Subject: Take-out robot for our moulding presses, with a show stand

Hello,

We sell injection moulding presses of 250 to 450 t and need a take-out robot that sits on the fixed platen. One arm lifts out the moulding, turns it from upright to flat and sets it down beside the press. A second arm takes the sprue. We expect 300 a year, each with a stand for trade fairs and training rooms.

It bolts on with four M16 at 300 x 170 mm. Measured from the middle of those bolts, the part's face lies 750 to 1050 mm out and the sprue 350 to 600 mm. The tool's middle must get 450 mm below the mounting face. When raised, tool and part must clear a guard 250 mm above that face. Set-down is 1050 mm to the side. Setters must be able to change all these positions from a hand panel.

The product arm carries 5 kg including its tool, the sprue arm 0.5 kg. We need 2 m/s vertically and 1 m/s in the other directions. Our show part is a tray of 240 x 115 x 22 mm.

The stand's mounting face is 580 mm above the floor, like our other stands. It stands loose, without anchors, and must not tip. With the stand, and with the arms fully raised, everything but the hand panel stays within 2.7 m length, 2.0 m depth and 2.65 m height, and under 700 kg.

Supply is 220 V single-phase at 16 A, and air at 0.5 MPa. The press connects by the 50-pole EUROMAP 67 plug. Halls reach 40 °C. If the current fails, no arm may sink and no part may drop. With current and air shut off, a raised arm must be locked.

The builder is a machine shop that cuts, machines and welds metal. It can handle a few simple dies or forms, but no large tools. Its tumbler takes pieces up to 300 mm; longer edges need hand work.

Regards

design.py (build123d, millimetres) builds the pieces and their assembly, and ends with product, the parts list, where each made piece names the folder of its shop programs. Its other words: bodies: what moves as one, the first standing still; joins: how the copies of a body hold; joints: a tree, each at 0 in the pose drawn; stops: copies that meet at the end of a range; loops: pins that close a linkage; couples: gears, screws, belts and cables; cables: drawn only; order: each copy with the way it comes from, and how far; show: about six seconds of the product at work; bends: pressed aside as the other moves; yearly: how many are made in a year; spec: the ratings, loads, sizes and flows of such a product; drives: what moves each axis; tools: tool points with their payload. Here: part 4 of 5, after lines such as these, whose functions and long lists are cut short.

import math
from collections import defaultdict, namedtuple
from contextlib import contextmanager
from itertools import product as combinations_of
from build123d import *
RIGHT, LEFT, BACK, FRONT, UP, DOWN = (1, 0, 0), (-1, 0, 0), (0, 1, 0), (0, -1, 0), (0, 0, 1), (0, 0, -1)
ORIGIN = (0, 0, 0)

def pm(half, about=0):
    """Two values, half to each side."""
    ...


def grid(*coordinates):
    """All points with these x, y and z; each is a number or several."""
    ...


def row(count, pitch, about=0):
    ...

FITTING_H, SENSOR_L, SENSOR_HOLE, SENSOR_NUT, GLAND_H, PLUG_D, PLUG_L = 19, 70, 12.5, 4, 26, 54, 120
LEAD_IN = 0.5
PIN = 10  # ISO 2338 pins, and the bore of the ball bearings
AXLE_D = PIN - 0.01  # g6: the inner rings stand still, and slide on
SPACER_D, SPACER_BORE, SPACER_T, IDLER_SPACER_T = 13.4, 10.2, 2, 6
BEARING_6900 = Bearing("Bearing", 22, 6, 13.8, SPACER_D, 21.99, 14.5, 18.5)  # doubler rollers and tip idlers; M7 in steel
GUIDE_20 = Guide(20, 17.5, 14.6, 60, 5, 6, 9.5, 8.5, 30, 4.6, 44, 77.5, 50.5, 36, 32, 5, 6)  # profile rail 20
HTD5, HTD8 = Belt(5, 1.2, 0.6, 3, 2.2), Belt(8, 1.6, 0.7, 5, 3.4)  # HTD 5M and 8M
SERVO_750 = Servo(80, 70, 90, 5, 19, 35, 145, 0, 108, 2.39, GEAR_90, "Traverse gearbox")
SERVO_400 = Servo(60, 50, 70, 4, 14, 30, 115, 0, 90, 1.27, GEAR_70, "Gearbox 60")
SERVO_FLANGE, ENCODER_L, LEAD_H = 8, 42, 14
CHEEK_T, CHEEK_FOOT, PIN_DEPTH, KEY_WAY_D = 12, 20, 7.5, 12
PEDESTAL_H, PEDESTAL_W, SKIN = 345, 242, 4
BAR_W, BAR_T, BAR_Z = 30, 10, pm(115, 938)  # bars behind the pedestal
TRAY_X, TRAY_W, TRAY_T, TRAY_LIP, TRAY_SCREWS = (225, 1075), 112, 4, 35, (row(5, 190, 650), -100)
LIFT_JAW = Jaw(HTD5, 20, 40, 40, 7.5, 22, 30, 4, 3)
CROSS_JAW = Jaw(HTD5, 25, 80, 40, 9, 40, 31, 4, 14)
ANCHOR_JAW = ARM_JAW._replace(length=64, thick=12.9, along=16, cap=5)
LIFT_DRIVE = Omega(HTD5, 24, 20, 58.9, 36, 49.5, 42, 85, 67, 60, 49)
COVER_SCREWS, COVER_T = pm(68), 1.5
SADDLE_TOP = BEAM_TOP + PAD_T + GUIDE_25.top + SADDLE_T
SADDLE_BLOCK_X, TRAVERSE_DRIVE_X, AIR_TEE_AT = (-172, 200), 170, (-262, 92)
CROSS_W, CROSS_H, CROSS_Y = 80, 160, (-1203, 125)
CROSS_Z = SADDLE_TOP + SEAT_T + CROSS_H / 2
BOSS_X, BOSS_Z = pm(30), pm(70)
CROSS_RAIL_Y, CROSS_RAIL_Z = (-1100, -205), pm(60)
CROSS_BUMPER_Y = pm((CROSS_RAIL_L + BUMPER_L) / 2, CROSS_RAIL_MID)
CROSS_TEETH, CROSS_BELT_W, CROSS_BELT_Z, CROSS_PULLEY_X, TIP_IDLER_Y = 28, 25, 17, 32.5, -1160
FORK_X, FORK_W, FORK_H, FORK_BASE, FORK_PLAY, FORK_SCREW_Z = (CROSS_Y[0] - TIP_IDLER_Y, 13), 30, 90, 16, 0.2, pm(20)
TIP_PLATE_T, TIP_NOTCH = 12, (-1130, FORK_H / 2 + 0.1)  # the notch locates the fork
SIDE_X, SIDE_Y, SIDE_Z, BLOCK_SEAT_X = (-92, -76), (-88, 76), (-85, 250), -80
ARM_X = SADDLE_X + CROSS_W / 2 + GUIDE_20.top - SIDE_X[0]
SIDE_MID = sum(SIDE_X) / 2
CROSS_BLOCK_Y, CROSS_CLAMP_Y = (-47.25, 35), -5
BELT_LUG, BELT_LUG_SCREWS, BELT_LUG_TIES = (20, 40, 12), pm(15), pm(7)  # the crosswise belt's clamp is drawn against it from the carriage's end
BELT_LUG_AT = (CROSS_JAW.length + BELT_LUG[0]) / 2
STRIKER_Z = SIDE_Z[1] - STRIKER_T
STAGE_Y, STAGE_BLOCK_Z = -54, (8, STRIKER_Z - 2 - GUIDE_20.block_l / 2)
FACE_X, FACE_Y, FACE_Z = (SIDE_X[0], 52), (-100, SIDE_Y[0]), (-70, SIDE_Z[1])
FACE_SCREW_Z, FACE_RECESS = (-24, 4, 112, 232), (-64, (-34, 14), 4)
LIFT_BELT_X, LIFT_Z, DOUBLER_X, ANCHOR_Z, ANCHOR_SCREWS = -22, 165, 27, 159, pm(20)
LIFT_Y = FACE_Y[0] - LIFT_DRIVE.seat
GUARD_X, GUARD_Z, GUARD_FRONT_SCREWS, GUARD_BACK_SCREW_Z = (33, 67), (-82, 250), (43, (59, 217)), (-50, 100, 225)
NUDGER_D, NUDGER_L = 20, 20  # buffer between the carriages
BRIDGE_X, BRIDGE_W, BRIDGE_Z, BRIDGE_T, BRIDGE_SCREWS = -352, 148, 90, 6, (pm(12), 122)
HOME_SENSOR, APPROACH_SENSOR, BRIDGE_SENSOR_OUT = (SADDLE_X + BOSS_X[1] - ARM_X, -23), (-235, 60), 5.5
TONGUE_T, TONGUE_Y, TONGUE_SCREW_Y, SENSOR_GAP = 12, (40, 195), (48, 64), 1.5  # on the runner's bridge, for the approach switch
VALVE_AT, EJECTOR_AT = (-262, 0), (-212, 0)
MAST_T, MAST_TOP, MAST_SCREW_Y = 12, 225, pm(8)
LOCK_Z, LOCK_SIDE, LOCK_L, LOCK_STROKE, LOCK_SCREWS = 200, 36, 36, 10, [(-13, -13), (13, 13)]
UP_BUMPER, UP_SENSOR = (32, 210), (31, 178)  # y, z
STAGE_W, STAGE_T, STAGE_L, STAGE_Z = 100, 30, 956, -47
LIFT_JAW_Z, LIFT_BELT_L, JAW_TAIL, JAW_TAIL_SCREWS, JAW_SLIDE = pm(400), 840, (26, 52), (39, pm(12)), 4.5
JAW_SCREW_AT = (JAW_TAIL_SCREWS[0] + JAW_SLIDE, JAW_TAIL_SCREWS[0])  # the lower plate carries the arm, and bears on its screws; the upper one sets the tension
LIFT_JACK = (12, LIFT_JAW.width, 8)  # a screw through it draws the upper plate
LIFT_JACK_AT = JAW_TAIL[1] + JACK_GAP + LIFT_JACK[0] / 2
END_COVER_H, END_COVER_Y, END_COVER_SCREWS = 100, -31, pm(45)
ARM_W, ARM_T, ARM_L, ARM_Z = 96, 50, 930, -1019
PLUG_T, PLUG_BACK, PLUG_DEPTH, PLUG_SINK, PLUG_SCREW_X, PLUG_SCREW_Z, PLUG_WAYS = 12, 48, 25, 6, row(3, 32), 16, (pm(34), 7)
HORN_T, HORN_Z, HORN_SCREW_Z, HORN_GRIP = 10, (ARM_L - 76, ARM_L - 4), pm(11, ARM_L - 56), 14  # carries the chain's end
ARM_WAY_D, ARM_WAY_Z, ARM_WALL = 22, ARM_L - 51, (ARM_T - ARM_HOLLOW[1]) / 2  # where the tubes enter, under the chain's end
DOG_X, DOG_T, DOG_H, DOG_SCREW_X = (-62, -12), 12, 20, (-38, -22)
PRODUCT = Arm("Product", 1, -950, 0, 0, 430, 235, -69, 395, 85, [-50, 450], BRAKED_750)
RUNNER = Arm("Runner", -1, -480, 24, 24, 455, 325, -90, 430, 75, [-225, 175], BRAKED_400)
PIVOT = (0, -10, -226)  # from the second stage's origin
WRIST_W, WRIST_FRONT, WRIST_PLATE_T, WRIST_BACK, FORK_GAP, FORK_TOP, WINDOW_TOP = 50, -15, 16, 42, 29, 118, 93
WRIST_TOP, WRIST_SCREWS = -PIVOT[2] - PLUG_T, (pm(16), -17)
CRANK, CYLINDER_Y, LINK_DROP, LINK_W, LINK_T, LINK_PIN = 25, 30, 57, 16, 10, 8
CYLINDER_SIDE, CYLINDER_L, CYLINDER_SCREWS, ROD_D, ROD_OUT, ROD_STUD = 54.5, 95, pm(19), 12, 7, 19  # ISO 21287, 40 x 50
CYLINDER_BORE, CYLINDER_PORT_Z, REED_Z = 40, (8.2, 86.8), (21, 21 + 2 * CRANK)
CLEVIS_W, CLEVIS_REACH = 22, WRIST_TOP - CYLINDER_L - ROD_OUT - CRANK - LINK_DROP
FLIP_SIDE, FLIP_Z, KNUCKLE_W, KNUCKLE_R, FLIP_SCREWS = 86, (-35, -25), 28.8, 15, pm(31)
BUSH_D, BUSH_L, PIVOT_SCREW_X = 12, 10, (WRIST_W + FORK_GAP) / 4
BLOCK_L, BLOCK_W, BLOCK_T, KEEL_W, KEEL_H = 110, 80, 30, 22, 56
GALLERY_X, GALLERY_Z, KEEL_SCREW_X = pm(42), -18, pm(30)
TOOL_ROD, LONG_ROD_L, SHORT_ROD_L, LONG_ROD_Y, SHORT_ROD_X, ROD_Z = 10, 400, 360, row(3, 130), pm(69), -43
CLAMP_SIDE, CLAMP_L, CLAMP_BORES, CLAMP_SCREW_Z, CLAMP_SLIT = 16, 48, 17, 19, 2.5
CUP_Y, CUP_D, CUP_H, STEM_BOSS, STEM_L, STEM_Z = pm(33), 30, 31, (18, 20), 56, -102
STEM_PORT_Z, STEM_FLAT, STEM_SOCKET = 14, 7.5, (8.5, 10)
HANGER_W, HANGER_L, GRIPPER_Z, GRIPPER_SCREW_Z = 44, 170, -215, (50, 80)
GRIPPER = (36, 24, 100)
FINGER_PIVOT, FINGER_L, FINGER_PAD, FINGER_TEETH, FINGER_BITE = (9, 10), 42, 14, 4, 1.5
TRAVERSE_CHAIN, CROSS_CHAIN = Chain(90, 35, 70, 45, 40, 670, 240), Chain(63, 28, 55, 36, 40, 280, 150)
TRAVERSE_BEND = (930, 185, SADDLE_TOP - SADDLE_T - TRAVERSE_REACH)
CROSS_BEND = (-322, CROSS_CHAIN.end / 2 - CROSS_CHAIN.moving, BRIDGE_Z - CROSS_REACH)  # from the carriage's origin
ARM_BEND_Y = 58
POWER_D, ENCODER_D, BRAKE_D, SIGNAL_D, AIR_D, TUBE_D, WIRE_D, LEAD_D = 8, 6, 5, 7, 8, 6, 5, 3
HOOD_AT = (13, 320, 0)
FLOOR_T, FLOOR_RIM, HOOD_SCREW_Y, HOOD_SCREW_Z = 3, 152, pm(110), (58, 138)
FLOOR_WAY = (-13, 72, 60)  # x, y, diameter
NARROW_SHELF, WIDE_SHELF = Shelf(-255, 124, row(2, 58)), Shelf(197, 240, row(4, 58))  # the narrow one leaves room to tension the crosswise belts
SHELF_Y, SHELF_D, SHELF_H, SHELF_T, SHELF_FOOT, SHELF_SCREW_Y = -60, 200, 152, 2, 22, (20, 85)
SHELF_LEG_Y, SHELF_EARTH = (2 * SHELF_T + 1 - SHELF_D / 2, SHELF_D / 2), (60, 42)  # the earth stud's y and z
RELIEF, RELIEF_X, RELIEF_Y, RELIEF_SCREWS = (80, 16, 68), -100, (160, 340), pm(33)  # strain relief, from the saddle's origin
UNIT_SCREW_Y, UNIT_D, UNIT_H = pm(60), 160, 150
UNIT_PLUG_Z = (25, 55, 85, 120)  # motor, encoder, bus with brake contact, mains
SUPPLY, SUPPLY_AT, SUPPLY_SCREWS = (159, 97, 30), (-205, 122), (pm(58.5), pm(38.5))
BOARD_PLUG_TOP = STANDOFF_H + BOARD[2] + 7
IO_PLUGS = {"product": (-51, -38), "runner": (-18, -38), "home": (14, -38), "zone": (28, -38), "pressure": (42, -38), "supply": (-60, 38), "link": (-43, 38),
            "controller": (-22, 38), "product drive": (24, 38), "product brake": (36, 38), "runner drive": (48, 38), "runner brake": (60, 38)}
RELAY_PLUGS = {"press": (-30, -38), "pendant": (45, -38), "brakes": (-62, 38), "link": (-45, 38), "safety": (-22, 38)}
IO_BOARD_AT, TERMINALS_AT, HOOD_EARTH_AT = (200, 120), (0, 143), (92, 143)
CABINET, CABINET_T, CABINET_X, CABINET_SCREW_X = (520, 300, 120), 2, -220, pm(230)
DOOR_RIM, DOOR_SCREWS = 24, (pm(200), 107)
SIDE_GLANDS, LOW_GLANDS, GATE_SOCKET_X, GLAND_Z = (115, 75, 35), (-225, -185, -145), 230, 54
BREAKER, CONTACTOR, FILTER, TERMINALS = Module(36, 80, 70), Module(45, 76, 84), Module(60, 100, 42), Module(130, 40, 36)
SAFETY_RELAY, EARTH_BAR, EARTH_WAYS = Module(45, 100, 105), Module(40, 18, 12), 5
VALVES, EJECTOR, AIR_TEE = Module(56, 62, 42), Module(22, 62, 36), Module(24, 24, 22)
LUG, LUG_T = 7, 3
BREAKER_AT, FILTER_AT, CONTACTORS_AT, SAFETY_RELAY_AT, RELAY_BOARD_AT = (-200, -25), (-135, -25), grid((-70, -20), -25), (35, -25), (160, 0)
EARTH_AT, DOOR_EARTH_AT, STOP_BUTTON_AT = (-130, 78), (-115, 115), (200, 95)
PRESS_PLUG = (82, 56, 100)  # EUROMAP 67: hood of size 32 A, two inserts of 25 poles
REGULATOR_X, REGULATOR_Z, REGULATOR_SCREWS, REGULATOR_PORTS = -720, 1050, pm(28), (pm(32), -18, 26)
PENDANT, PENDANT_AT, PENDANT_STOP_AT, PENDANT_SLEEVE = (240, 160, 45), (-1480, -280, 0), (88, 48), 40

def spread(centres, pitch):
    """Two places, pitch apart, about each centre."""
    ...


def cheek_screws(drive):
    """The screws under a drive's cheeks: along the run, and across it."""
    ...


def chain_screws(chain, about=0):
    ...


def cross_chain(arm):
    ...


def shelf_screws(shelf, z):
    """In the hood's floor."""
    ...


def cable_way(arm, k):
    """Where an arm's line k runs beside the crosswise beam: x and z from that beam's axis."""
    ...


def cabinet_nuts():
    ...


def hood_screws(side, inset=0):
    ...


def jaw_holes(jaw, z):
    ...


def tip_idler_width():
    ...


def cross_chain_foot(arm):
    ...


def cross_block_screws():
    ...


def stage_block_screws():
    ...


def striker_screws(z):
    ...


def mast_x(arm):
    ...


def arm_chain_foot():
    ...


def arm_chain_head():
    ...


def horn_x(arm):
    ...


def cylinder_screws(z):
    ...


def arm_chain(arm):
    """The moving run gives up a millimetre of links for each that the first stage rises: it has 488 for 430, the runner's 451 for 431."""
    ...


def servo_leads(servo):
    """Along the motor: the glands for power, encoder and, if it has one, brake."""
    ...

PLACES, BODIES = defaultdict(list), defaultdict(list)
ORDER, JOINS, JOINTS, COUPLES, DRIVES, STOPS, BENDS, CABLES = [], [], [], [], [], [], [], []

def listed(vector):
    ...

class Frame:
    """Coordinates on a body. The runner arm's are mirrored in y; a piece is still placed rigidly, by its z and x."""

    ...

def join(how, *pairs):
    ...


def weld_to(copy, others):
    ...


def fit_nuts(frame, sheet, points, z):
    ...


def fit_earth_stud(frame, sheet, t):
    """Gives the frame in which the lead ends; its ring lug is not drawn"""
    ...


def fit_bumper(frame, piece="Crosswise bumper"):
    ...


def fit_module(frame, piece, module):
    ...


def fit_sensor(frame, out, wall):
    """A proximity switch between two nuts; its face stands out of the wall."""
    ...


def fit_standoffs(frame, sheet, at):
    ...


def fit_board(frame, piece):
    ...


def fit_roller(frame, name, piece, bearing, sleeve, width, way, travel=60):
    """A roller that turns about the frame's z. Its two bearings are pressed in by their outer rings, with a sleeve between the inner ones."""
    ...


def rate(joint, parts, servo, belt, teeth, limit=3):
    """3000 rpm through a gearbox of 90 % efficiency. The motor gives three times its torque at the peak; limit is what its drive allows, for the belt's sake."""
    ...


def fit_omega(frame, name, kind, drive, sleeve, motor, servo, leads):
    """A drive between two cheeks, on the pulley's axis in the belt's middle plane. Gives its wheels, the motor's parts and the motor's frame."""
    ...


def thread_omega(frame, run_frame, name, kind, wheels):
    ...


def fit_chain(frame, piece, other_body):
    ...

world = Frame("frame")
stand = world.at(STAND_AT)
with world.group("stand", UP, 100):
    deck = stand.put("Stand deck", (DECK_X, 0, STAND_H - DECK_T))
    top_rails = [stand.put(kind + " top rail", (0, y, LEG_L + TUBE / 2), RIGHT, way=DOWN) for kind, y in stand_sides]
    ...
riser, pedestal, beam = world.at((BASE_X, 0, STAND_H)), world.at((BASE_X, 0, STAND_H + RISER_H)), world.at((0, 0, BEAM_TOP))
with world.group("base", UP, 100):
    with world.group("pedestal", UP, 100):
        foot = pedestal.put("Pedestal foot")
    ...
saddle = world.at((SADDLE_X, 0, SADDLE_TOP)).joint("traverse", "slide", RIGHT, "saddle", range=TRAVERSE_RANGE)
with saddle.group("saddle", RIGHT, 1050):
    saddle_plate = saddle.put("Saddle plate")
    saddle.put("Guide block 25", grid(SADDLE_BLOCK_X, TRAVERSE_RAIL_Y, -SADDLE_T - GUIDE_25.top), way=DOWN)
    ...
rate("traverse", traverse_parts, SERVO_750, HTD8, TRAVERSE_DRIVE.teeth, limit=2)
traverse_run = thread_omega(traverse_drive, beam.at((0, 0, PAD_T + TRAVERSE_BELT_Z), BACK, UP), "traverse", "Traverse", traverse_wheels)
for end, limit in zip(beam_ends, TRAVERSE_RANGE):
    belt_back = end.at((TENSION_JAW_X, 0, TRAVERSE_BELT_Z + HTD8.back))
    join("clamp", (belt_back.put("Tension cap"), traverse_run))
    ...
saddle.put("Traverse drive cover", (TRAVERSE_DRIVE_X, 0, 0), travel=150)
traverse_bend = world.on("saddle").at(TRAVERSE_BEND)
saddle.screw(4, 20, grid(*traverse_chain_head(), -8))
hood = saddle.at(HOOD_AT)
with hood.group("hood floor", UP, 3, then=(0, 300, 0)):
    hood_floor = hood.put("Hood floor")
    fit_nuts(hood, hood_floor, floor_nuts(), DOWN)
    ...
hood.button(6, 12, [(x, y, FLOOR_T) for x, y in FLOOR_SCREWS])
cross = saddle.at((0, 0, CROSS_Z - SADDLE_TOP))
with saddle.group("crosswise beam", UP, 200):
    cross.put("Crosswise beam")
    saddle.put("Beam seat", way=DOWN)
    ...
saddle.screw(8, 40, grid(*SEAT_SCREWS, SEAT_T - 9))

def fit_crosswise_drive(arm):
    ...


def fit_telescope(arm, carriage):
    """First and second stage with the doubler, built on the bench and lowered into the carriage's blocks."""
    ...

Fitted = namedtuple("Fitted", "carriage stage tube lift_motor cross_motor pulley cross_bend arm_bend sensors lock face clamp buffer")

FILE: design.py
def fit_arm(arm, other):
    name = arm.name.lower()
    pulley, cross_motor = fit_crosswise_drive(arm)
    carriage = Frame("saddle", (ARM_X, arm.y, CROSS_Z), (RIGHT, (0, arm.side, 0), UP)).joint(
        name + " cross", "slide", (0, arm.side, 0), name + " carriage", range=arm.cross_range, **other)
    outer, inner = SIDE_X
    with carriage.group(name + " carriage", (0, -arm.side, 0), 900):
        carriage.put(arm.name + " side plate")
        carriage.put("Guide block 20", grid(outer - GUIDE_20.top, CROSS_BLOCK_Y, CROSS_RAIL_Z), RIGHT, way=LEFT)
        carriage.screw(5, 12, grid(inner - 9.5, *cross_block_screws()), RIGHT)
        carriage.put("Guide block 20", grid(-STAGE_W / 2, STAGE_Y, STAGE_BLOCK_Z), LEFT, UP, way=RIGHT)
        carriage.screw(5, 12, grid(outer + 5.5, *stage_block_screws()), LEFT)
        striker = carriage.put("Lift striker", (0, STAGE_Y, STRIKER_Z))
        carriage.screw(6, 20, striker_screws(SIDE_Z[1]))
        clamp = carriage.at((outer - CROSS_JAW.cap, CROSS_CLAMP_Y, arm.side * CROSS_BELT_Z), RIGHT)
        clamp.put("Crosswise belt lug", (BELT_LUG_AT, 0, CROSS_JAW.cap - BELT_LUG[2]), way=DOWN)
        clamp.screw(5, 20, grid(BELT_LUG_AT, BELT_LUG_SCREWS, CROSS_JAW.cap + inner - outer - 5.5))
        up_bumper = fit_bumper(carriage.at((inner, *UP_BUMPER), RIGHT, UP), "Rail bumper")
        lock = carriage.at((outer, 0, LOCK_Z), LEFT, UP)
        # With the air off, a spring shoots the bolt into the ratchet, which catches the arm in its upper 240; air draws it back.
        bolt = lock.joint(name + " lock", "slide", DOWN, range=[0, LOCK_STROKE], after={name + " lift": arm.rise - arm.up})
        DRIVES.append({"joint": bolt.body, "by": [lock.put("Lock cylinder"), bolt.put("Lock bolt", together=True)], "rated": 15, "peak": 95, "speed": 200})
        lock.screw(3, 45, [(z, y * arm.side, LOCK_L) for y, z in LOCK_SCREWS])
        sensors = [fit_sensor(carriage.at((DOG_X[0] - 2, *UP_SENSOR), LEFT), DOG_X[0] - 2 - inner, inner - outer)]
    with carriage.group(name + " bridge", LEFT, 120):
        carriage.put("Chain bridge")
        mast = carriage.at((mast_x(arm), ARM_BEND_Y, 0))
        mast.put("Chain mast")
        mast.button(5, 16, grid(0, MAST_SCREW_Y, BRIDGE_Z), DOWN)
        for at in (HOME_SENSOR, APPROACH_SENSOR) if arm is PRODUCT else (HOME_SENSOR,):
            sensors.append(fit_sensor(carriage.at((*at, BRIDGE_Z - BRIDGE_SENSOR_OUT)), BRIDGE_SENSOR_OUT, BRIDGE_T))
        if arm is RUNNER:
            carriage.put("Approach tongue", (APPROACH_SENSOR[0], 0, 0), way=DOWN)
            carriage.button(4, 12, grid(APPROACH_SENSOR[0], TONGUE_SCREW_Y, BRIDGE_Z + BRIDGE_T))
    carriage.screw(6, 20, grid(outer - BRIDGE_T, *BRIDGE_SCREWS), LEFT)

    stage, tube, travel, bumper, dog, doubler = fit_telescope(arm, carriage)
    STOPS.extend({"joint": name + " lift", "at": at, "between": pair} for at, pair in zip(travel, ([bumper, striker], [dog, up_bumper])))
    jaw = carriage.at((DOUBLER_X, FACE_Y[1] + ANCHOR_JAW.thick, ANCHOR_Z), BACK, UP)
    jaw.put("Anchor cap", (0, 0, HTD8.land + HTD8.back), way=DOWN, travel=1.5, then=(0, 60, 0))
    BENDS.append([doubler, jaw.put("Doubler anchor", way=DOWN)])
    jaw.screw(4, 16, jaw_holes(ANCHOR_JAW, 4.5 - ANCHOR_JAW.thick), DOWN)
    drive = carriage.at((LIFT_BELT_X, LIFT_Y, LIFT_Z), LEFT, FRONT)
    with carriage.group(name + " face plate", FRONT, 80):
        face = carriage.put(arm.name + " face plate")
        wheels, parts, lift_motor = fit_omega(drive, name + " lift", "Lift", LIFT_DRIVE, "Idler spacer", arm.name + " lift servo", arm.servo, BACK)
        drive.screw(6, 20, grid(6.5 - CHEEK_T - LIFT_DRIVE.seat, *cheek_screws(LIFT_DRIVE)), LEFT)
    carriage.screw(6, 20, grid(SIDE_MID, FACE_Y[0] + FACE_RECESS[2], FACE_SCREW_Z), FRONT)
    carriage.screw(5, 16, grid(DOUBLER_X, FACE_Y[0] + 5, [ANCHOR_Z + z for z in ANCHOR_SCREWS]), FRONT)
    rate(name + " lift", parts, arm.servo, HTD5, LIFT_DRIVE.teeth, limit=2.4)
    jaws = [stage.at((LIFT_BELT_X, -STAGE_T / 2 - LIFT_JAW.thick, z), FRONT, way) for z, way in zip(LIFT_JAW_Z, (DOWN, UP))]
    for jaw, along in zip(jaws, JAW_SCREW_AT):
        jaw.put("Lift belt plate")
        jaw.screw(5, 16, grid(along, JAW_TAIL_SCREWS[1], 0))
    jack = jaws[1].at((LIFT_JACK_AT, 0, -LIFT_JAW.thick))
    jack.put("Lift jack")
    jack.screw(5, 16, grid(0, JAW_TAIL_SCREWS[1], LIFT_JACK[2]))
    jack.screw(4, 30, (LIFT_JACK[0] / 2, 0, LIFT_JAW.thick / 2), RIGHT)
    run = thread_omega(drive, stage.at((LIFT_BELT_X, LIFT_Y + LIFT_DRIVE.rise - STAGE_Y, 0), LEFT, FRONT), name + " lift", "Lift", wheels)
    for jaw in jaws:
        join("clamp", (jaw.put("Lift belt cap", (0, 0, HTD5.land + HTD5.back)), run))
        jaw.button(4, 12, jaw_holes(LIFT_JAW, HTD5.land + HTD5.back + LIFT_JAW.cap))

    deck_z = BRIDGE_Z + BRIDGE_T
    horn = tube.at((horn_x(arm), 0, 0))
    horn.put("Chain horn", x=(arm.side, 0, 0), way=BACK)
    horn.screw(4, 20, grid(0, ARM_T / 2 + HORN_GRIP, HORN_SCREW_Z), BACK)
    arm_bend, cross_bend = carriage.at((arm.bend_x, ARM_BEND_Y, arm.bend_z), RIGHT, UP), carriage.at(CROSS_BEND, UP, FRONT)
    fit_chain(arm_bend, arm.name + " arm chain", tube.body)
    mast.screw(4, 20, grid(-MAST_T / 2, *arm_chain_foot()), LEFT)
    horn.screw(4, 18, grid(HORN_T / 2, *arm_chain_head()), RIGHT)
    fit_chain(cross_bend, arm.name + " crosswise chain", "saddle")
    cross.button(4, 12, grid(*cross_chain_foot(arm), -CROSS_H / 2 - TRAY_T), DOWN)
    carriage.screw(4, 14, grid(chain_screws(CROSS_CHAIN, CROSS_BEND[0]), 0, deck_z))
    fit_module(carriage.at((*VALVE_AT, deck_z)), "Valve terminal", VALVES)

    carriage.put(arm.name + " guard", way=RIGHT, travel=200)
    carriage.button(4, 8, grid(GUARD_FRONT_SCREWS[0], FACE_Y[0] - COVER_T, GUARD_FRONT_SCREWS[1]), FRONT)
    carriage.button(4, 8, grid(SIDE_MID, SIDE_Y[1] + COVER_T, GUARD_BACK_SCREW_Z), BACK)
    buffer = carriage.put("Carriage buffer", (SIDE_MID, SIDE_Y[1] + COVER_T, 0), BACK, travel=20)
    carriage.put(arm.name + " drive cover", way=FRONT, travel=90)
    drive.button(4, 8, grid(LIFT_DRIVE.nose + COVER_T, COVER_SCREWS, cheek_screws(LIFT_DRIVE)[1]), RIGHT)
    return Fitted(carriage, stage, tube, lift_motor, cross_motor, pulley, cross_bend, arm_bend, sensors, lock, face, clamp, buffer)


# The carriages share their rails: inward, each one's travel ends at the other's buffer.
NUDGE_GAP = RUNNER.y - PRODUCT.y - 2 * (SIDE_Y[1] + COVER_T + NUDGER_L)
runner = fit_arm(RUNNER, {"after": {"product cross": NUDGE_GAP + RUNNER.cross_range[0]}})
main = fit_arm(PRODUCT, {"after": {"runner cross": PRODUCT.cross_range[1] - NUDGE_GAP}})
fit_module(main.carriage.at((*EJECTOR_AT, BRIDGE_Z + BRIDGE_T)), "Vacuum ejector", EJECTOR)
for hand in (-1, 1):
    stage_end = main.stage.at((0, 0, hand * STAGE_L / 2), (0, 0, hand), (hand, 0, 0))
    stage_end.put("Stage end cover", travel=END_COVER_H)
    stage_end.button(4, 8, grid(END_COVER_SCREWS, 0, COVER_T))

# ---- tip of the crosswise beam
tip_bumpers = [fit_bumper(cross.at((CROSS_W / 2, CROSS_BUMPER_Y[0], z), RIGHT)) for z in CROSS_RAIL_Z]
STOPS += [{"joint": "product cross", "at": PRODUCT.cross_range[0], "between": [main.face, tip_bumpers[1]]},
          {"joint": "runner cross", "at": RUNNER.cross_range[1], "between": [runner.face, root_bumpers[1]]}]
tip_axis, tip_idlers = cross.at((CROSS_PULLEY_X, TIP_IDLER_Y, 0)), []
with cross.group("tip idlers", FRONT, 80):
    tip_axis.put("Idler fork", x=BACK)
    for each in (PRODUCT, RUNNER):
        tip_idlers.append(fit_roller(tip_axis.at((0, 0, each.side * CROSS_BELT_Z)), each.name.lower() + " tip idler", "Tip idler", BEARING_6900, "Tip sleeve", tip_idler_width(), RIGHT))
    for spacer_z in spread(pm(CROSS_BELT_Z), tip_idler_width() + SPACER_T):
        tip_axis.put("Bearing spacer", (0, 0, spacer_z), way=RIGHT)
    tip_axis.put("Tip axle", (0, 0, -FORK_H / 2), travel=100)  # it slides in by hand, and picks up one spacer or idler after the other
    tip_axis.screw(4, 8, (0, AXLE_D / 2 + 8, FORK_H / 4 + CROSS_BELT_Z), BACK, "Set screw")
    cross.put("Tip plate", (0, CROSS_Y[0], 0), way=FRONT)
    cross.screw(6, 20, grid(CROSS_PULLEY_X, CROSS_Y[0] - TIP_PLATE_T + 6.5, FORK_SCREW_Z), FRONT)
for each, fitted, tip_idler in zip((PRODUCT, RUNNER), (main, runner), tip_idlers):
    axis_name = each.name.lower() + " cross"
    # The belt's ends are clamped in the open, beside the carriage. The clamp then slides behind the side plate, and two screws draw it to the lug.
    with fitted.clamp.group(axis_name + " clamp", LEFT, 137, then=(0, 0, 60)):
        fitted.clamp.put("Crosswise belt block")
        belt_plate = fitted.clamp.put("Crosswise belt plate", (0, 0, -HTD5.back - HTD5.land), way=DOWN)
        fitted.clamp.screw(4, 20, jaw_holes(CROSS_JAW, CROSS_JAW.cap - 4.5))
    loop = tip_axis.put(each.name + " crosswise belt", (0, 0, each.side * CROSS_BELT_Z), UP, BACK, threaded=True)
    fitted.clamp.put("Cap screw M5x35", grid(BELT_LUG_AT + BELT_LUG[0] / 2, BELT_LUG_TIES, CROSS_JAW.cap - BELT_LUG[2] / 2), RIGHT, travel=90)
    BENDS.append([loop, belt_plate])
    COUPLES += [{"follows": axis_name + " pulley", "drive": axis_name, "ratio": 360 / (CROSS_TEETH * HTD5.pitch), "between": [fitted.pulley, belt_plate]},
                {"follows": each.name.lower() + " tip idler", "drive": axis_name + " pulley", "between": [tip_idler, fitted.pulley], "belt": loop}]
cross.put("Tip cap", (0, CROSS_Y[0] - TIP_PLATE_T, 0), way=FRONT, travel=130)
cross.button(5, 25, grid(BOSS_X, CROSS_Y[0] - TIP_PLATE_T - COVER_T, BOSS_Z), FRONT)


# ---- wrist, tool and runner jaw
def screw_plug(tube):
    tube.button(5, 12, grid(PLUG_SCREW_X, -ARM_T / 2, PLUG_SCREW_Z), FRONT)
    tube.button(5, 12, (0, ARM_T / 2, PLUG_SCREW_Z), BACK)


def fit_clamp(frame, way, travel):
    with frame.group(f"cross clamp {len(PLACES['Cross clamp']) + 1}", way, travel):
        clamp = frame.put("Cross clamp")
        frame.screw(4, 16, (0, -CLAMP_SIDE / 2, CLAMP_SCREW_Z), FRONT)
        frame.screw(4, 16, (CLAMP_SIDE / 2, 0, -CLAMP_SCREW_Z), RIGHT)
    return clamp


wrist = main.tube.at(PIVOT)
# The wrist flips at any height on a press; only over this floor must the arm rise first. The cylinder's ends are its stops.
flip = wrist.joint("wrist", "hinge", LEFT, "tool", range=[0, 90], after={"product lift": 100})
cylinder = wrist.at((0, CYLINDER_Y, WRIST_TOP), DOWN, BACK)
piston = cylinder.joint("wrist piston", "slide", range=[0, 2 * CRANK])
rod_end = wrist.on(piston.body).at((0, CYLINDER_Y, CRANK + LINK_DROP))
link = rod_end.joint("wrist link", "hinge", RIGHT)
with wrist.group("wrist", DOWN, 40):
    main.tube.put("Arm plug")
    with wrist.group("wrist drive", DOWN, 40):
        wrist_parts = [cylinder.put("Wrist cylinder"), piston.put("Wrist piston", together=True)]
        cylinder.put("Fitting G18", grid(CYLINDER_SIDE / 2, 0, CYLINDER_PORT_Z), RIGHT)
        reeds = cylinder.put("Reed switch", grid(0, CYLINDER_SIDE / 2, REED_Z), BACK, UP, way=DOWN, travel=100)
        clevis = rod_end.put("Rod clevis", way=DOWN)
        slant = Vector(0, CYLINDER_Y - CRANK, LINK_DROP)
        link.put("Wrist link", -slant / 2, RIGHT, tuple(slant.normalized()), way=DOWN)
        join("press", (rod_end.put("Pin 8x22", (-CLEVIS_W / 2, 0, 0), RIGHT), clevis))
        flip_plate = flip.put("Flip plate", way=DOWN)
        join("press", (flip.put("Pin 8x28", (-14, CRANK, CRANK), RIGHT), flip_plate))
        join("press", *((flip.put("Wrist bush", (hand * (KNUCKLE_W / 2 - BUSH_L - LEAD_IN), 0, 0), (hand, 0, 0)), flip_plate) for hand in (-1, 1)))
    with wrist.group("wrist body", FRONT, 100):
        wrist_body = wrist.put("Wrist body")
        wrist.screw(4, 8, (PIVOT_SCREW_X, 0, -PIN / 2 - 8), DOWN, "Set screw")  # tightened on the pin later, with the wrist flipped
    main.tube.screw(6, 16, cylinder_screws(-PLUG_SINK))
    main.tube.screw(6, 20, grid(*WRIST_SCREWS, -PLUG_SINK))
    join("press", (wrist.put("Pin 10x50", (-WRIST_W / 2, 0, 0), RIGHT), wrist_body))
screw_plug(main.tube)
join("clamp", *((reed, wrist_parts[0]) for reed in reeds))
# The piston pushes to lift the tool: 40 bore on a lever of 25, less a tenth for friction, gives 13.8 N m at 0.49 MPa and 16.9 at 0.6.
DRIVES.append({"joint": "wrist", "by": wrist_parts, "rated": 13.8, "peak": 16.9, "speed": 225})

tool = flip.at((0, -PIVOT[1], FLIP_Z[0]))
cups = [tool.at((x + CLAMP_BORES, y, STEM_Z)) for x, y in grid(SHORT_ROD_X, CUP_Y)]
with tool.group("tool", DOWN, 20):
    tool.put("Tool block")
    tool.put("Fitting G18", (-BLOCK_L / 2, 0, GALLERY_Z), LEFT)
    for hand in (-1, 1):
        tool.put("Fitting M5", grid(GALLERY_X, hand * BLOCK_W / 2, GALLERY_Z), (0, hand, 0))
    middle_rod = tool.put("Long tool rod", (0, 0, ROD_Z), RIGHT, travel=300)
    tool.screw(6, 8, grid(KEEL_SCREW_X, 0, -KEEL_H), DOWN, "Set screw")
    outer_clamps = []
    for rod_x in SHORT_ROD_X:
        middle_clamp = fit_clamp(tool.at((rod_x, 0, ROD_Z - CLAMP_BORES / 2)), (math.copysign(1, rod_x), 0, 0), 160)
        short_rod = tool.put("Short tool rod", (rod_x, 0, ROD_Z - CLAMP_BORES), BACK, travel=250)
        join("clamp", (middle_clamp, middle_rod), (middle_clamp, short_rod))
        for hand, cup_y, rod_y in zip((-1, 1), CUP_Y, LONG_ROD_Y[::2]):
            holder = fit_clamp(tool.at((rod_x + CLAMP_BORES / 2, cup_y, ROD_Z - CLAMP_BORES), RIGHT, DOWN), (0, hand, 0), 170)
            outer_clamps.append(fit_clamp(tool.at((rod_x, rod_y, ROD_Z - CLAMP_BORES / 2)), (0, hand, 0), 80))
            cup = cups[len(outer_clamps) - 1]
            with cup.group(f"cup {len(outer_clamps)}", DOWN, 40):
                stem = cup.put("Cup stem")
                cup.put("Fitting M5", (STEM_FLAT, 0, STEM_PORT_Z), RIGHT)
                cup.put("Suction cup", way=DOWN)
            join("clamp", (holder, short_rod), (holder, stem), (outer_clamps[-1], short_rod))
    for k, long_rod in enumerate(tool.put("Long tool rod", grid(0, LONG_ROD_Y[::2], ROD_Z), RIGHT, travel=320)):
        join("clamp", *((clamp, long_rod) for clamp in outer_clamps[k::2]))
tool.screw(6, 20, grid(FLIP_SCREWS, FLIP_SCREWS, FLIP_Z[1] - FLIP_Z[0]))

gripper = runner.tube.at((0, WRIST_SCREWS[1] + (WRIST_PLATE_T + GRIPPER[1]) / 2, GRIPPER_Z))
finger = gripper.at((FINGER_PIVOT[0], 0, FINGER_PIVOT[1])).joint("runner jaw", "hinge", BACK, range=[0, 25])
with gripper.group("runner gripper", DOWN, 40):
    runner.tube.put("Arm plug", x=LEFT)
    runner.tube.put("Gripper hanger", (0, WRIST_SCREWS[1], -PLUG_T), way=DOWN)
    runner.tube.screw(6, 20, grid(*WRIST_SCREWS, -PLUG_SINK))
    jaw_parts = [gripper.put("Sprue gripper", way=BACK), gripper.on(finger.body).put("Sprue gripper finger", together=True)]
    gripper.screw(5, 35, grid(0, GRIPPER[1] / 2, GRIPPER_SCREW_Z), BACK)
screw_plug(runner.tube)
DRIVES.append({"joint": "runner jaw", "by": jaw_parts, "rated": 1, "peak": 1.4, "speed": 250})

# ---- the electrics under the hood
UNITS = {"runner lift": "Servo drive 400 W", "product lift": "Servo drive 750 W", "product cross": "Servo drive 400 W",
         "runner cross": "Servo drive 400 W", "traverse": "Servo drive 750 W", "controller": "Motion controller"}
bays, shelf_earths, io_board, terminals = {}, [], hood.at((*IO_BOARD_AT, 0)), hood.at((*TERMINALS_AT, FLOOR_T))
hood.put("Grommet", (*FLOOR_WAY[:2], 0), travel=20)
for shelf_piece, shelf_size in (("Narrow shelf", NARROW_SHELF), ("Wide shelf", WIDE_SHELF)):
    with hood.group(shelf_piece.lower(), UP, 400):
        shelf_at, foot_nuts = (shelf_size.x, SHELF_Y, FLOOR_T), shelf_screws(shelf_size, FLOOR_T + SHELF_T)
        left_foot = right_foot = hood.put(shelf_piece, shelf_at)
        if shelf_size is NARROW_SHELF:
            right_foot = hood.put("Shelf leg", shelf_at, way=DOWN)
            weld_to(left_foot, [right_foot])
        fit_nuts(hood, left_foot, foot_nuts[:2], UP)
        fit_nuts(hood, right_foot, foot_nuts[2:], UP)
        shelf_earths.append(fit_earth_stud(hood.at(shelf_at).at((-shelf_size.width / 2, *SHELF_EARTH), RIGHT), left_foot, SHELF_T))
        for bay_x, unit_name in zip(shelf_size.bays, list(UNITS)[len(bays):]):
            bay = bays[unit_name] = hood.at((shelf_size.x + bay_x, SHELF_Y, FLOOR_T + SHELF_H))
            bay.put(UNITS[unit_name])
            bay.button(4, 8, grid(0, UNIT_SCREW_Y, -SHELF_T), DOWN)
    hood.button(4, 8, shelf_screws(shelf_size, 0), DOWN)
supply = hood.at((*SUPPLY_AT, FLOOR_T))
supply.put("Power supply")
supply.screw(3, 5, grid(*SUPPLY_SCREWS, -FLOOR_T), DOWN)  # its maker lets a screw enter 2 at most
fit_module(terminals, "Terminal block", TERMINALS)
hood_earth = hood.at((*HOOD_EARTH_AT, FLOOR_T))
fit_module(hood_earth, "Earth bar", EARTH_BAR)
fit_board(io_board, "IO board")
hood.put("Hood", travel=450)
for hand in (-1, 1):
    hood.button(4, 8, *hood_screws(hand))

# ---- cabinet and air supply
cabinet = world.at((CABINET_X, PEDESTAL_W / 2 + BAR_T, sum(BAR_Z) / 2), BACK, LEFT)
with cabinet.group("cabinet", UP, 60):
    cabinet_box = cabinet.put("Cabinet")
    fit_nuts(cabinet, cabinet_box, cabinet_nuts(), DOWN)
    fit_standoffs(cabinet, cabinet_box, RELAY_BOARD_AT)
    for hand in (-1, 1):
        fit_nuts(cabinet, cabinet_box, grid(DOOR_SCREWS[0], hand * (CABINET[1] / 2 - CABINET_T), DOOR_SCREWS[1]), (0, -hand, 0))
cabinet.button(6, 10, grid(CABINET_SCREW_X, pm((BAR_Z[1] - BAR_Z[0]) / 2), CABINET_T))
glands = [cabinet.at(p, LEFT) for p in grid(-CABINET[0] / 2, SIDE_GLANDS, GLAND_Z)] + [cabinet.at(p, FRONT) for p in grid(LOW_GLANDS, -CABINET[1] / 2, GLAND_Z)]
for gland in glands:
    gland.put("Cable gland", travel=15)
    gland.put("Gland nut", (0, 0, -CABINET_T), DOWN, travel=10)
gate_socket = cabinet.at((GATE_SOCKET_X, -CABINET[1] / 2, GLAND_Z), FRONT)
gate_socket.put("Gate socket", travel=15)
gate_socket.put("Gland nut", (0, 0, -CABINET_T), DOWN, travel=10)
breaker, mains_filter, safety_relay, earth, *contactors = (cabinet.at((*at, CABINET_T)) for at in (BREAKER_AT, FILTER_AT, SAFETY_RELAY_AT, EARTH_AT, *CONTACTORS_AT))
relay_board = cabinet.at((*RELAY_BOARD_AT, 0))
fit_module(breaker, "Circuit breaker", BREAKER)
fit_module(mains_filter, "Mains filter", FILTER)
for contactor in contactors:
    fit_module(contactor, "Contactor", CONTACTOR)
fit_module(safety_relay, "Safety relay", SAFETY_RELAY)
fit_module(earth, "Earth bar", EARTH_BAR)
fit_board(relay_board, "Relay board")
door = cabinet.at((0, 0, CABINET[2] + 2 * COVER_T))
with cabinet.group("cabinet cover", UP, 80):
    door_sheet = door.put("Cabinet cover", z=DOWN)
    door_earth = fit_earth_stud(door.at((*DOOR_EARTH_AT, 0), DOWN), door_sheet, COVER_T)
    door.put("Stop button", (*STOP_BUTTON_AT, 0))
    door.put("Stop button nut", (*STOP_BUTTON_AT, -COVER_T), DOWN)
for hand in (-1, 1):
    cabinet.button(4, 8, grid(DOOR_SCREWS[0], hand * (CABINET[1] / 2 + COVER_T), DOOR_SCREWS[1]), (0, hand, 0))

regulator = world.at((REGULATOR_X, PEDESTAL_W / 2 + BAR_T, REGULATOR_Z), BACK, LEFT)
regulator.put("Air regulator")
regulator.button(6, 12, grid(REGULATOR_SCREWS, 0, LUG_T))
tool_point = tool.at((CLAMP_BORES, 0, STEM_Z - CUP_H))
tool_point.put("Sample tray", way=DOWN, travel=15)

# ================================================================ cables and tubes
# Supply rails
#   220 V AC, 16 A: mains plug, breaker, filter. Its earth goes to the cabinet's earth bar, and from there, one lead a terminal, to the
#     filter's stud, the cover's stud, the pedestal and, in the drive cable, the hood's earth bar and shelves.
#   220 V drive rail, 12 A: two contactors in series, drive cable (3 x 2.5 mm2), terminal block, the five drives.
#   220 V control rail, 1 A: filter, control cable, terminal block, power supply.
#   24 V DC, 6.5 A: power supply to motion controller and IO board; on through the link cable to relay board, safety relay and pendant.
#   24 V brake rail, 0.8 A: relay board, a pole of each contactor, link cable, IO board.
#   5 V, 0.1 A: made on each board.   Air, 0.5 MPa: regulator, distributor, the two valve terminals.
# Stop circuit: two monitored channels, wired straight to the safety relay, past both boards
#   Inputs: the stop buttons of pendant and cabinet; the press's stop (EUROMAP 67 ZA1-ZC1, ZA2-ZC2) and guard (ZA3-ZC3, ZA4-ZC4);
#     the fence's gate, by the gate socket; the pendant's enabling switch, which stands in for the gates while teaching.
#   Outputs: at once, RUN to the controller, which brakes all axes, and the robot's stop to the press (A1-C1, A2-C2); 0.3 s later, one coil
#     each of the contactors, which cut the drives and the brake rail. Their mirror contacts and the board's READY lie in the restart loop.
#   The robot works inside the press's fence; its belts run open.
# Drivers and inputs
#   Each servo: power cable (4 x 0.75 mm2, 12.6 A peak) and encoder cable to its drive; a bus joins the drives to the controller.
#   Lift brakes, 0.4 A each: from the brake rail through the brake contact of their own drive, which opens when that drive trips.
#   Wrist, jaw, lock and vacuum valves; home, approach, arm-up, lock, reed, grip and vacuum switches: to their carriage's valve terminal,
#     and by its signal cable to the IO board. Traverse end, mould zone and pressure switches: straight to the IO board.
#     The wrist and vacuum valves have two coils each, and stay as they are when the current fails.
#   Mould area free (A3-C3): a relay that both arm-up switches in series, or the zone switch, feed directly; the permit to close (A6) is a second.
#   Press (mould, ejector, permits) and pendant (24 V, bus): their cables to the relay board. Its relays also permit opening (A7) and
#     the ejector's moves back (B3) and forward (B4); a break contact reports the robot out of use (B2).
BLACK, GREY, ORANGE, BLUE = "black rubber", "grey rubber", "#f0501e plastic", "#2a6fc0 plastic"
RED, VIOLET, YELLOW, EARTH = "red rubber", "#5c3a80 rubber", "#d6cf2a plastic", "green yellow rubber"


def via(frame, *points, radius=None):
    return [(frame.body, frame.point(p), radius) for p in points]


def lay(d, finish, corners):
    """A cable along straight runs, bent at each corner to 3.5 diameters or the corner's own radius."""
    ways = [(b[1] - a[1]).normalized() for a, b in zip(corners, corners[1:])]
    through = [(*corners[0][:2], ways[0])]
    for (body, point, radius), before, after in zip(corners[1:], ways, ways[1:] + ways[-1:]):
        reach = (radius or 3.5 * d) * math.tan(math.radians(before.get_angle(after)) / 2)
        for end, way in ((point - before * reach, before), (point + after * reach, after)):
            if (end - through[-1][1]).dot(way) > 0.5:
                through.append((body, end, way))
    CABLES.append({"d": d, "finish": finish, "through": [[body, listed(point), listed(way)] for body, point, way in through]})


def within(d, corners):
    """The way of a core in a cable of diameter d."""
    return [(body, point, radius or 3.5 * d) for body, point, radius in corners]


def in_chain(bend, chain, bodies, lane, layer=0):
    """A lane of an energy chain, from its fixed to its moving end."""
    r = chain.radius + layer
    return via(bend.on(bodies[0]), (-chain.fixed, lane, -r)) + via(bend, (r, lane, -r), (r, lane, r), radius=r) + via(bend.on(bodies[1]), (-chain.moving, lane, r))


def to_unit(name, plug, out, side=0):
    return via(bays[name], *grid(side, (UNIT_D / 2 + LEAD_H + out, UNIT_D / 2 + LEAD_H), UNIT_PLUG_Z[plug]))


def to_board(frame, place, above):
    return via(frame, *grid(*place, (BOARD_PLUG_TOP + above, BOARD_PLUG_TOP)))


def to_terminal(way, above):
    return via(terminals, *grid(row(12, TERMINALS.length / 12)[way], 0, (TERMINALS.height + above, TERMINALS.height)))


def to_earth(frame, way, above=14):
    return via(frame, *grid(row(EARTH_WAYS, EARTH_BAR.length / EARTH_WAYS)[way], 0, (EARTH_BAR.height + above, EARTH_BAR.height)))


def to_motor(frame, servo, lead, out):
    return via(frame, *grid((servo.frame / 2 + LEAD_H + out, servo.frame / 2 + LEAD_H), 0, servo_leads(servo)[lead]))


def to_module(frame, module, hand, x, out):
    return via(frame, *grid(x, (hand * (module.width / 2 + out), hand * module.width / 2), 18))


def from_sensor(frame, out):
    return via(frame, (0, 0, SENSOR_L), (0, 0, SENSOR_L + out))


def through_gland(k, inside, outside):
    return via(glands[k], (0, 0, -inside), (0, 0, GLAND_H + outside))


# ---- from the floor to the cabinet
def through_stand(k):
    return via(world.at((-11 * k, 0, 0)), (262, 100, 628 - 7 * k), (296, 100, 520), (288, 100, 340), (190, 130 + 40 * k, 230), radius=70)


mains_plug, press_plug, pendant = world.at((470, 300, PLUG_D / 2), BACK), world.at((380, 300, PRESS_PLUG[1] / 2), BACK), world.at(PENDANT_AT)
mains_plug.put("Mains plug", way=UP, travel=350)
press_plug.put("Press plug", way=UP, travel=350)
pendant.put("Pendant")
pendant.put("Pendant stop button", (*PENDANT_STOP_AT, PENDANT[2]), together=True)
mains_cord, press_cord = (through_gland(3 + k, inside, 40 + 2 * k) + through_stand(k) + via(plug, (-120, 0, -150), (0, 0, -90), ORIGIN, radius=60)
                          for k, (plug, inside) in enumerate(((mains_plug, 28), (press_plug, 47))))
# The pendant's cable is 8 m long; its spare coils are not drawn
pendant_cord = (through_gland(5, 34, 44) + through_stand(2) + via(world, (50, 200, 136), (-630, 90, 138), (-840, 72, 4), (-1060, 143, 4), (-1260, 20, 4), radius=100)
                + via(pendant, (0, 230, 4), *grid(0, [PENDANT[1] / 2 + PENDANT_SLEEVE + out for out in (30, 0)], PENDANT[2] / 2), radius=60))
lay(10, BLACK, to_module(breaker, BREAKER, -1, -9, 25)[::-1] + mains_cord)
lay(10, BLACK, to_board(relay_board, RELAY_PLUGS["press"], 45)[::-1] + via(cabinet, (110, -103, GLAND_Z)) + press_cord)
lay(8, BLACK, to_board(relay_board, RELAY_PLUGS["pendant"], 40)[::-1] + via(cabinet, (190, -116, GLAND_Z)) + pendant_cord)
# The mains cord's earth core, and the stop circuit's cores of the other two, are drawn as leads of their own inside them
lay(LEAD_D, EARTH, to_earth(earth, 0)[::-1] + via(cabinet, (-237, EARTH_AT[1], 28), (-237, -105, 30)) + mains_cord)
for terminal_x, run_y, cord in ((-16, -103, within(10, press_cord)), (16, -116, within(8, pendant_cord))):
    lay(LEAD_D, BLACK, to_module(safety_relay, SAFETY_RELAY, -1, terminal_x, 20)[::-1] + via(cabinet, (SAFETY_RELAY_AT[0] + terminal_x, run_y, GLAND_Z)) + cord)

# ---- in the cabinet
lay(WIRE_D, GREY, to_module(breaker, BREAKER, 1, 0, 35)[::-1] + to_module(mains_filter, FILTER, 1, -15, 25))
lay(WIRE_D, GREY, to_module(mains_filter, FILTER, -1, 20, 22)[::-1] + to_module(contactors[0], CONTACTOR, -1, -6, 34))
for d, pole_x in ((WIRE_D, -6), (LEAD_D, 6)):  # the drive rail and the brake rail, from the first contactor over to the second
    lay(d, GREY, to_module(contactors[0], CONTACTOR, 1, pole_x, 22)[::-1] + via(contactors[0], (pole_x, 60, 100)) + via(contactors[1], (pole_x, -60, 100))
        + to_module(contactors[1], CONTACTOR, -1, pole_x, 22))
for k, (contactor, hand) in enumerate(zip(contactors, (-1, 1))):
    lay(LEAD_D, GREY, to_module(contactor, CONTACTOR, 1, 17, 44 - 6 * k)[::-1] + to_module(safety_relay, SAFETY_RELAY, 1, -11 - 6 * k, 32 - 6 * k))  # coil and mirror contact
    lay(LEAD_D, GREY, to_module(contactor, CONTACTOR, hand, 6, 28)[::-1] + via(contactor, (6, hand * 66, 70)) + via(safety_relay, (45, hand * 66, 70))
        + to_board(relay_board.at((1.5 * hand, 0, 0)), RELAY_PLUGS["brakes"], 30))
    lay(LEAD_D, GREY, via(door.at((2.5 * hand, 0, 0)), *grid(*STOP_BUTTON_AT, (-40, -103))) + to_module(safety_relay, SAFETY_RELAY, 1, 3 * hand, 50 - 5 * k))
lay(LEAD_D, GREY, to_module(safety_relay, SAFETY_RELAY, 1, 16, 34)[::-1] + via(safety_relay, (16, 84, 45)) + via(relay_board, (-22, 62, 47)) + to_board(relay_board, RELAY_PLUGS["safety"], 26))
lay(LEAD_D, GREY, via(gate_socket, (0, 0, -9), (0, 0, -24)) + via(cabinet, (GATE_SOCKET_X, -126, 20)) + to_module(safety_relay, SAFETY_RELAY, -1, 0, 51))
lay(LEAD_D, EARTH, to_module(mains_filter, FILTER, 1, 20, 20)[::-1] + to_earth(earth, 2))
lay(LEAD_D, EARTH, to_earth(earth, 3, 24)[::-1] + via(earth, (85, 30, 62)) + via(door_earth, (35, 0, 0), (3, 0, 0)))
lay(LEAD_D, EARTH, to_earth(earth, 4)[::-1] + via(earth, (45, 5, 26), (75, 7, 3)) + via(cabinet, (CABINET_SCREW_X[1] - 4, (BAR_Z[1] - BAR_Z[0]) / 2, CABINET_T + 2)))

# ---- through the traverse chain
way_x, way_y, _ = FLOOR_WAY
for k, (d, lane, step, start, finish) in enumerate((
        (10, 24, 14, to_module(contactors[1], CONTACTOR, 1, -6, 102)[::-1], to_terminal(5, 70)),
        (9, 10, 0, to_board(relay_board, RELAY_PLUGS["link"], 60)[::-1] + via(cabinet, (60, SIDE_GLANDS[1], 84), (-90, SIDE_GLANDS[1], 84)), to_board(io_board, IO_PLUGS["link"], 85)),
        (7, -4, -14, to_module(mains_filter, FILTER, -1, -15, 30)[::-1] + via(cabinet, (-150, -105, 90), (-160, SIDE_GLANDS[2], 90)), to_terminal(2, 70)))):
    onward = (through_gland(k, 40, 30 + 15 * k) + via(traverse_bend.on("frame"), (-TRAVERSE_CHAIN.fixed - 70, lane, -TRAVERSE_CHAIN.radius))
              + in_chain(traverse_bend, TRAVERSE_CHAIN, ("frame", "saddle"), lane)
              + via(hood, *grid(way_x + step, (TRAVERSE_BEND[1] + lane - HOOD_AT[1], way_y), TRAVERSE_BEND[2] + TRAVERSE_CHAIN.radius - SADDLE_TOP), (way_x + step, way_y, 109)))
    lay(d, BLACK, start + onward + finish)
    if k == 0:  # the drive cable's earth core, drawn as a lead of its own inside it
        lay(LEAD_D, EARTH, to_earth(earth, 1, 40)[::-1] + within(d, onward) + to_earth(hood_earth, 0, 60))
(port_out, port_in), port_y, port_z = REGULATOR_PORTS
air_inlet = world.at((1150, 390, 9), RIGHT)
air_inlet.put("Air coupling", way=UP)
lay(10, BLUE, via(regulator, (port_in, port_y, port_z)) + via(world, (-880, 157, 1032), radius=90)
    + via(world, (-835, 160, 690), (-650, 165, 370), (-450, 220, 170), (-300, 380, 5), radius=200) + via(world, (100, 440, 5), (700, 440, 5), radius=400) + via(air_inlet, (0, 0, -150), ORIGIN, radius=400))
air_tee, air_lane = saddle.at((*AIR_TEE_AT, 0)), -18
lay(AIR_D, BLUE, via(regulator, *grid((port_out, port_out - 100), port_y, port_z))
    + via(traverse_bend.on("frame"), (-1450, air_lane, -TRAVERSE_CHAIN.radius)) + in_chain(traverse_bend, TRAVERSE_CHAIN, ("frame", "saddle"), air_lane)
    + via(traverse_bend, (-700, air_lane, TRAVERSE_CHAIN.radius)) + via(air_tee, (-100, 0, 11), (-AIR_TEE.length / 2, 0, 11)))

# ---- under the hood
DRIVEN = [name for name in UNITS if name != "controller"]
for k, name in enumerate(DRIVEN):
    lay(WIRE_D, GREY, to_terminal((3, 4, 7, 8, 9)[k], 130)[::-1] + to_unit(name, 3, 100))
    lay(WIRE_D, VIOLET, to_unit(name, 2, 25, 7)[::-1] + (via(hood, (0, 80, FLOOR_T + SHELF_H + UNIT_PLUG_Z[2])) if k == 1 else []) + to_unit(list(UNITS)[k + 1], 2, 25, -7))
lay(LEAD_D, EARTH, to_terminal(11, 20)[::-1] + to_earth(hood_earth, 1, 44))
for way, (stud, run_y) in enumerate(zip(shelf_earths, (100, 85)), 2):
    lay(LEAD_D, EARTH, to_earth(hood_earth, way, 30)[::-1] + via(hood_earth, (-10, run_y - HOOD_EARTH_AT[1], SHELF_EARTH[1])) + via(stud, (run_y - 20, 0, 0), (3, 0, 0)))
supply_x = SUPPLY[0] / 2 - 8
lay(WIRE_D, GREY, to_terminal(1, 35)[::-1] + via(supply, (supply_x, 35, 71), (supply_x, 35, 18)))
lay(WIRE_D, RED, via(supply, (supply_x, 22, 18), (supply_x, 22, 130)) + via(hood, (0, 168, 140)) + to_board(io_board, IO_PLUGS["supply"], 70))
lay(WIRE_D, RED, via(supply, (supply_x, 12, 18), (supply_x, 12, 145)) + via(hood, (0, 168, 155)) + to_unit("controller", 3, 115))
lay(WIRE_D, VIOLET, to_unit("controller", 0, 70)[::-1] + to_board(io_board, IO_PLUGS["controller"], 60))
for lead, d in enumerate((POWER_D, ENCODER_D)):
    out = to_motor(traverse_motor, SERVO_750, lead, 38 - 12 * lead)[::-1]
    lay(d, BLACK, out + via(hood, (TRAVERSE_DRIVE_X - HOOD_AT[0], 70 + 15 * lead, out[1][1].Z - SADDLE_TOP)) + to_unit("traverse", lead, 36 + 15 * lead))
    for k, (name, fitted) in enumerate((("product cross", main), ("runner cross", runner))):
        out = to_motor(fitted.cross_motor, SERVO_400, lead, 48 - 16 * k)[::-1]
        lay(d, BLACK, out + via(world.on("saddle"), (out[1][1].X, HOOD_AT[1] + 100 + 12 * k, out[1][1].Z)) + to_unit(name, lead, 66 + 12 * k))
for k, (name, start) in enumerate((("home", from_sensor(traverse_sensors[0], 55)), ("zone", from_sensor(traverse_sensors[1], 21)),
                                   ("pressure", via(air_tee, (-6, 0, AIR_TEE.height), (-6, 0, 60))))):
    lay(LEAD_D, GREY, start + via(hood, *grid(-280 + 5 * k, (-180, 56 - 4 * k), 62), (90, 56 - 4 * k, 20), (130, 56 - 4 * k, 50)) + to_board(io_board, IO_PLUGS[name], 25))


# ---- through the crosswise chains to the carriages, and through the arm chains down the second stages
def wire_arm(arm, fitted):
    """Lays an arm's cables. Gives the beginnings of those that go on below the arm plug."""
    name, carriage, chain = arm.name.lower(), fitted.carriage, cross_chain(arm)
    valves = carriage.at((*VALVE_AT, BRIDGE_Z + BRIDGE_T + VALVES.height))

    def from_valves(x, y, above):
        return via(valves, (x, y, 0), (x, y, above))

    def to_carriage(k, start_y, rise):
        lane, (tray_x, level) = arm.side * (k - 2) * 9.5, cable_way(arm, k)
        run = in_chain(fitted.cross_bend, chain, ("saddle", carriage.body), arm.side * lane)
        mouth = run[0][1] - cross.origin
        turn_y = (mouth.Y + 110, mouth.Y + 30) if arm is PRODUCT else (mouth.Y - 76 + 10 * k,) * 2
        gripped = grid(tray_x, [start_y] + [RELIEF_Y[0] - 20] * (start_y > RELIEF_Y[0]), level)
        return (via(cross, *gripped, (tray_x, turn_y[0], level + 50 * (arm is RUNNER)), (mouth.X, turn_y[1], mouth.Z)) + run
                + via(carriage, *grid(CROSS_BEND[0] + lane, 92, (CROSS_BEND[2] + chain.radius, rise))))

    for lead, (d, start) in enumerate(((POWER_D, to_unit(name + " lift", 0, 34)), (ENCODER_D, to_unit(name + " lift", 1, 46)),
                                       (BRAKE_D, via(hood, (-90, 112, 130), (60, 112, 130)) + to_board(io_board, IO_PLUGS[name + " brake"], 60)))):
        arch = via(carriage, (-185 - 8 * lead, -70, 238 + 4 * lead), (-170 - 8 * lead, LIFT_Y, 246 + 4 * lead)) if arm is PRODUCT else []
        lay(d, BLACK, start[::-1] + to_carriage(lead, HOOD_AT[1] + 68 + 12 * lead, 205) + arch + to_motor(fitted.lift_motor, arm.servo, lead, 30 if arch else 40))
    lay(LEAD_D, GREY, to_unit(name + " lift", 2, 60)[::-1] + via(hood, (-90, 118, 124), (60, 118, 124)) + to_board(io_board, IO_PLUGS[name + " drive"], 50))  # brake contact, 24 V
    lay(SIGNAL_D, BLACK, to_board(io_board, IO_PLUGS[name], 70)[::-1] + via(hood, (60, 102, 140), (-80, 102, 140))
        + to_carriage(3, HOOD_AT[1] + 102, 175) + from_valves(-21, -14, 40)[::-1])
    tee_port = via(air_tee, (6, 0, AIR_TEE.height), (6, 0, 58)) if arm is RUNNER else via(air_tee, (0, -AIR_TEE.width / 2, 11), (0, -70, 11))
    lay(AIR_D, BLUE, tee_port + to_carriage(4, -150, 170) + from_valves(-21, 14, 35)[::-1])
    for k, sensor in enumerate(fitted.sensors):
        lay(LEAD_D, GREY, from_sensor(sensor, 16 + 10 * bool(k)) + from_valves(-7, (20, -20, 10)[k], 47)[::-1])
    lay(4, ORANGE, from_valves(-7, -5, 70) + via(fitted.lock, (LOCK_SIDE / 2 + 34, 0, 8), (LOCK_SIDE / 2 + 12, 0, 8)))
    lay(LEAD_D, GREY, from_valves(7, -4, LOCK_Z - BRIDGE_Z - BRIDGE_T - VALVES.height) + via(fitted.lock, (0, 0, LOCK_L + 20), (0, 0, LOCK_L)))

    def down_the_arm(start, lane, layer, way):
        run = in_chain(fitted.arm_bend, arm_chain(arm), (carriage.body, fitted.tube.body), lane, layer)
        (foot_x, head_x), y = pm(arm.bend_r + layer, arm.bend_x), ARM_BEND_Y - lane
        return (start + via(carriage, (foot_x, -lane, 158), (foot_x, y, 158)) + run
                + via(fitted.tube, *grid(head_x, (y, 1 - lane / 2), ARM_WAY_Z + lane / 2), radius=18) + via(fitted.tube, (head_x, 1 - lane / 2, 200), (*way, 70)))

    (left, right), way_at = PLUG_WAYS
    lines = [down_the_arm(from_valves(7, 8, 23), -6, 4, (left - 3, way_at + 2.5)), down_the_arm(from_valves(21, 14, 23), -6, -4, (left + 3, way_at + 2.5)),
             down_the_arm(from_valves(7, -16, 23), 6, -4, (right + 3, way_at - 3))]
    if arm is PRODUCT:
        ejector = carriage.at((*EJECTOR_AT, BRIDGE_Z + BRIDGE_T))
        lay(TUBE_D, ORANGE, via(ejector, (VALVE_AT[0] + VALVES.length / 2 - EJECTOR_AT[0], 10, 12), (-EJECTOR.length / 2, 10, 12)))
        lay(LEAD_D, GREY, from_valves(21, -20, 14) + via(ejector, (0, -20, 56), (0, -20, EJECTOR.height)))
        lines.append(down_the_arm(via(ejector, (0, -6, EJECTOR.height), (0, -6, 65)), 6, 4, (left, way_at - 3.5)))
    return lines


def below(line, tube, z, *points, radius=None):
    """Carries a line on through the arm plug, down to z."""
    body, point, _ = line[-1]
    return line + [(body, Vector(point.X, point.Y, tube.origin.Z + z), radius)] + via(tube, *points)


def to_port(frame, point, way, out):
    return via(frame, Vector(point) + Vector(way) * (FITTING_H + out), Vector(point) + Vector(way) * FITTING_H)


push, pull, reed_lead, vacuum = wire_arm(PRODUCT, main)
for line, port, depth in zip((push, pull), CYLINDER_PORT_Z, (-60, -130)):
    lay(TUBE_D, ORANGE, below(line, main.tube, depth, (-38, 91, depth)) + to_port(cylinder, (CYLINDER_SIDE / 2, 0, port), RIGHT, 25))
reed_plug = via(main.tube, (14, -31, -38), (10, -31, -72))
lay(4, GREY, below(reed_lead, main.tube, -28, (38, -33, -22), (16, -31, -20), radius=12) + reed_plug[:1])
lay(11, YELLOW, reed_plug)
for reed_z in spread(REED_Z, 4):
    lay(1.5, GREY, reed_plug[1:] + via(main.tube, (8, -31, -92), (50, -31, -92)) + via(cylinder, *grid(0, (CYLINDER_SIDE / 2 + 23, CYLINDER_SIDE / 2 + 8), reed_z)))
union = via(main.tube, (-76, 3, -170), (-108, 2, -196))
lay(TUBE_D, ORANGE, below(vacuum, main.tube, -136, radius=70) + union + via(tool, (-165, 0, 20), radius=18) + to_port(tool, (-BLOCK_L / 2, 0, GALLERY_Z), LEFT, 91))
lay(12, "black plastic", union)
for cup, (port_x, hand) in zip(cups, grid(GALLERY_X, (-1, 1))):
    inlet = to_port(cup, (STEM_FLAT, 0, STEM_PORT_Z), RIGHT, 40)
    lay(TUBE_D, BLACK, to_port(tool, (port_x, hand * BLOCK_W / 2, GALLERY_Z), (0, hand, 0), 32)[::-1]
        + via(tool, (inlet[0][1].X - tool.origin.X, hand * 91, -20 if port_x > 0 else -70), radius=38) + inlet)
*jaw_tubes, grip_lead = wire_arm(RUNNER, runner)
for line, port_x in zip(jaw_tubes, pm(9)):
    lay(TUBE_D, ORANGE, below(line, runner.tube, -28) + via(gripper, *grid(port_x, 0, (GRIPPER[2] + 35, GRIPPER[2] + 12))))
lay(4, GREY, below(grip_lead, runner.tube, GRIPPER_Z + 60) + via(gripper, (GRIPPER[0] / 2, 1, 60)))


# ================================================================ what the pieces are
S235, DC01, STAINLESS, FREE_STEEL = "mild steel S235", "steel DC01", "stainless steel 304", "free-cutting steel 11SMnPb30"
ALU, EXTRUDED, ALU_SHEET = "aluminium 6061-T6", "aluminium 6063-T6", "aluminium 5052-H32"
WHITE, ANODISED, ZINC = "#e9eae6 paint", "aluminium", "zinc steel"


def both(*names):
    return [f"{arm.name} {name}" for name in names for arm in (PRODUCT, RUNNER)]
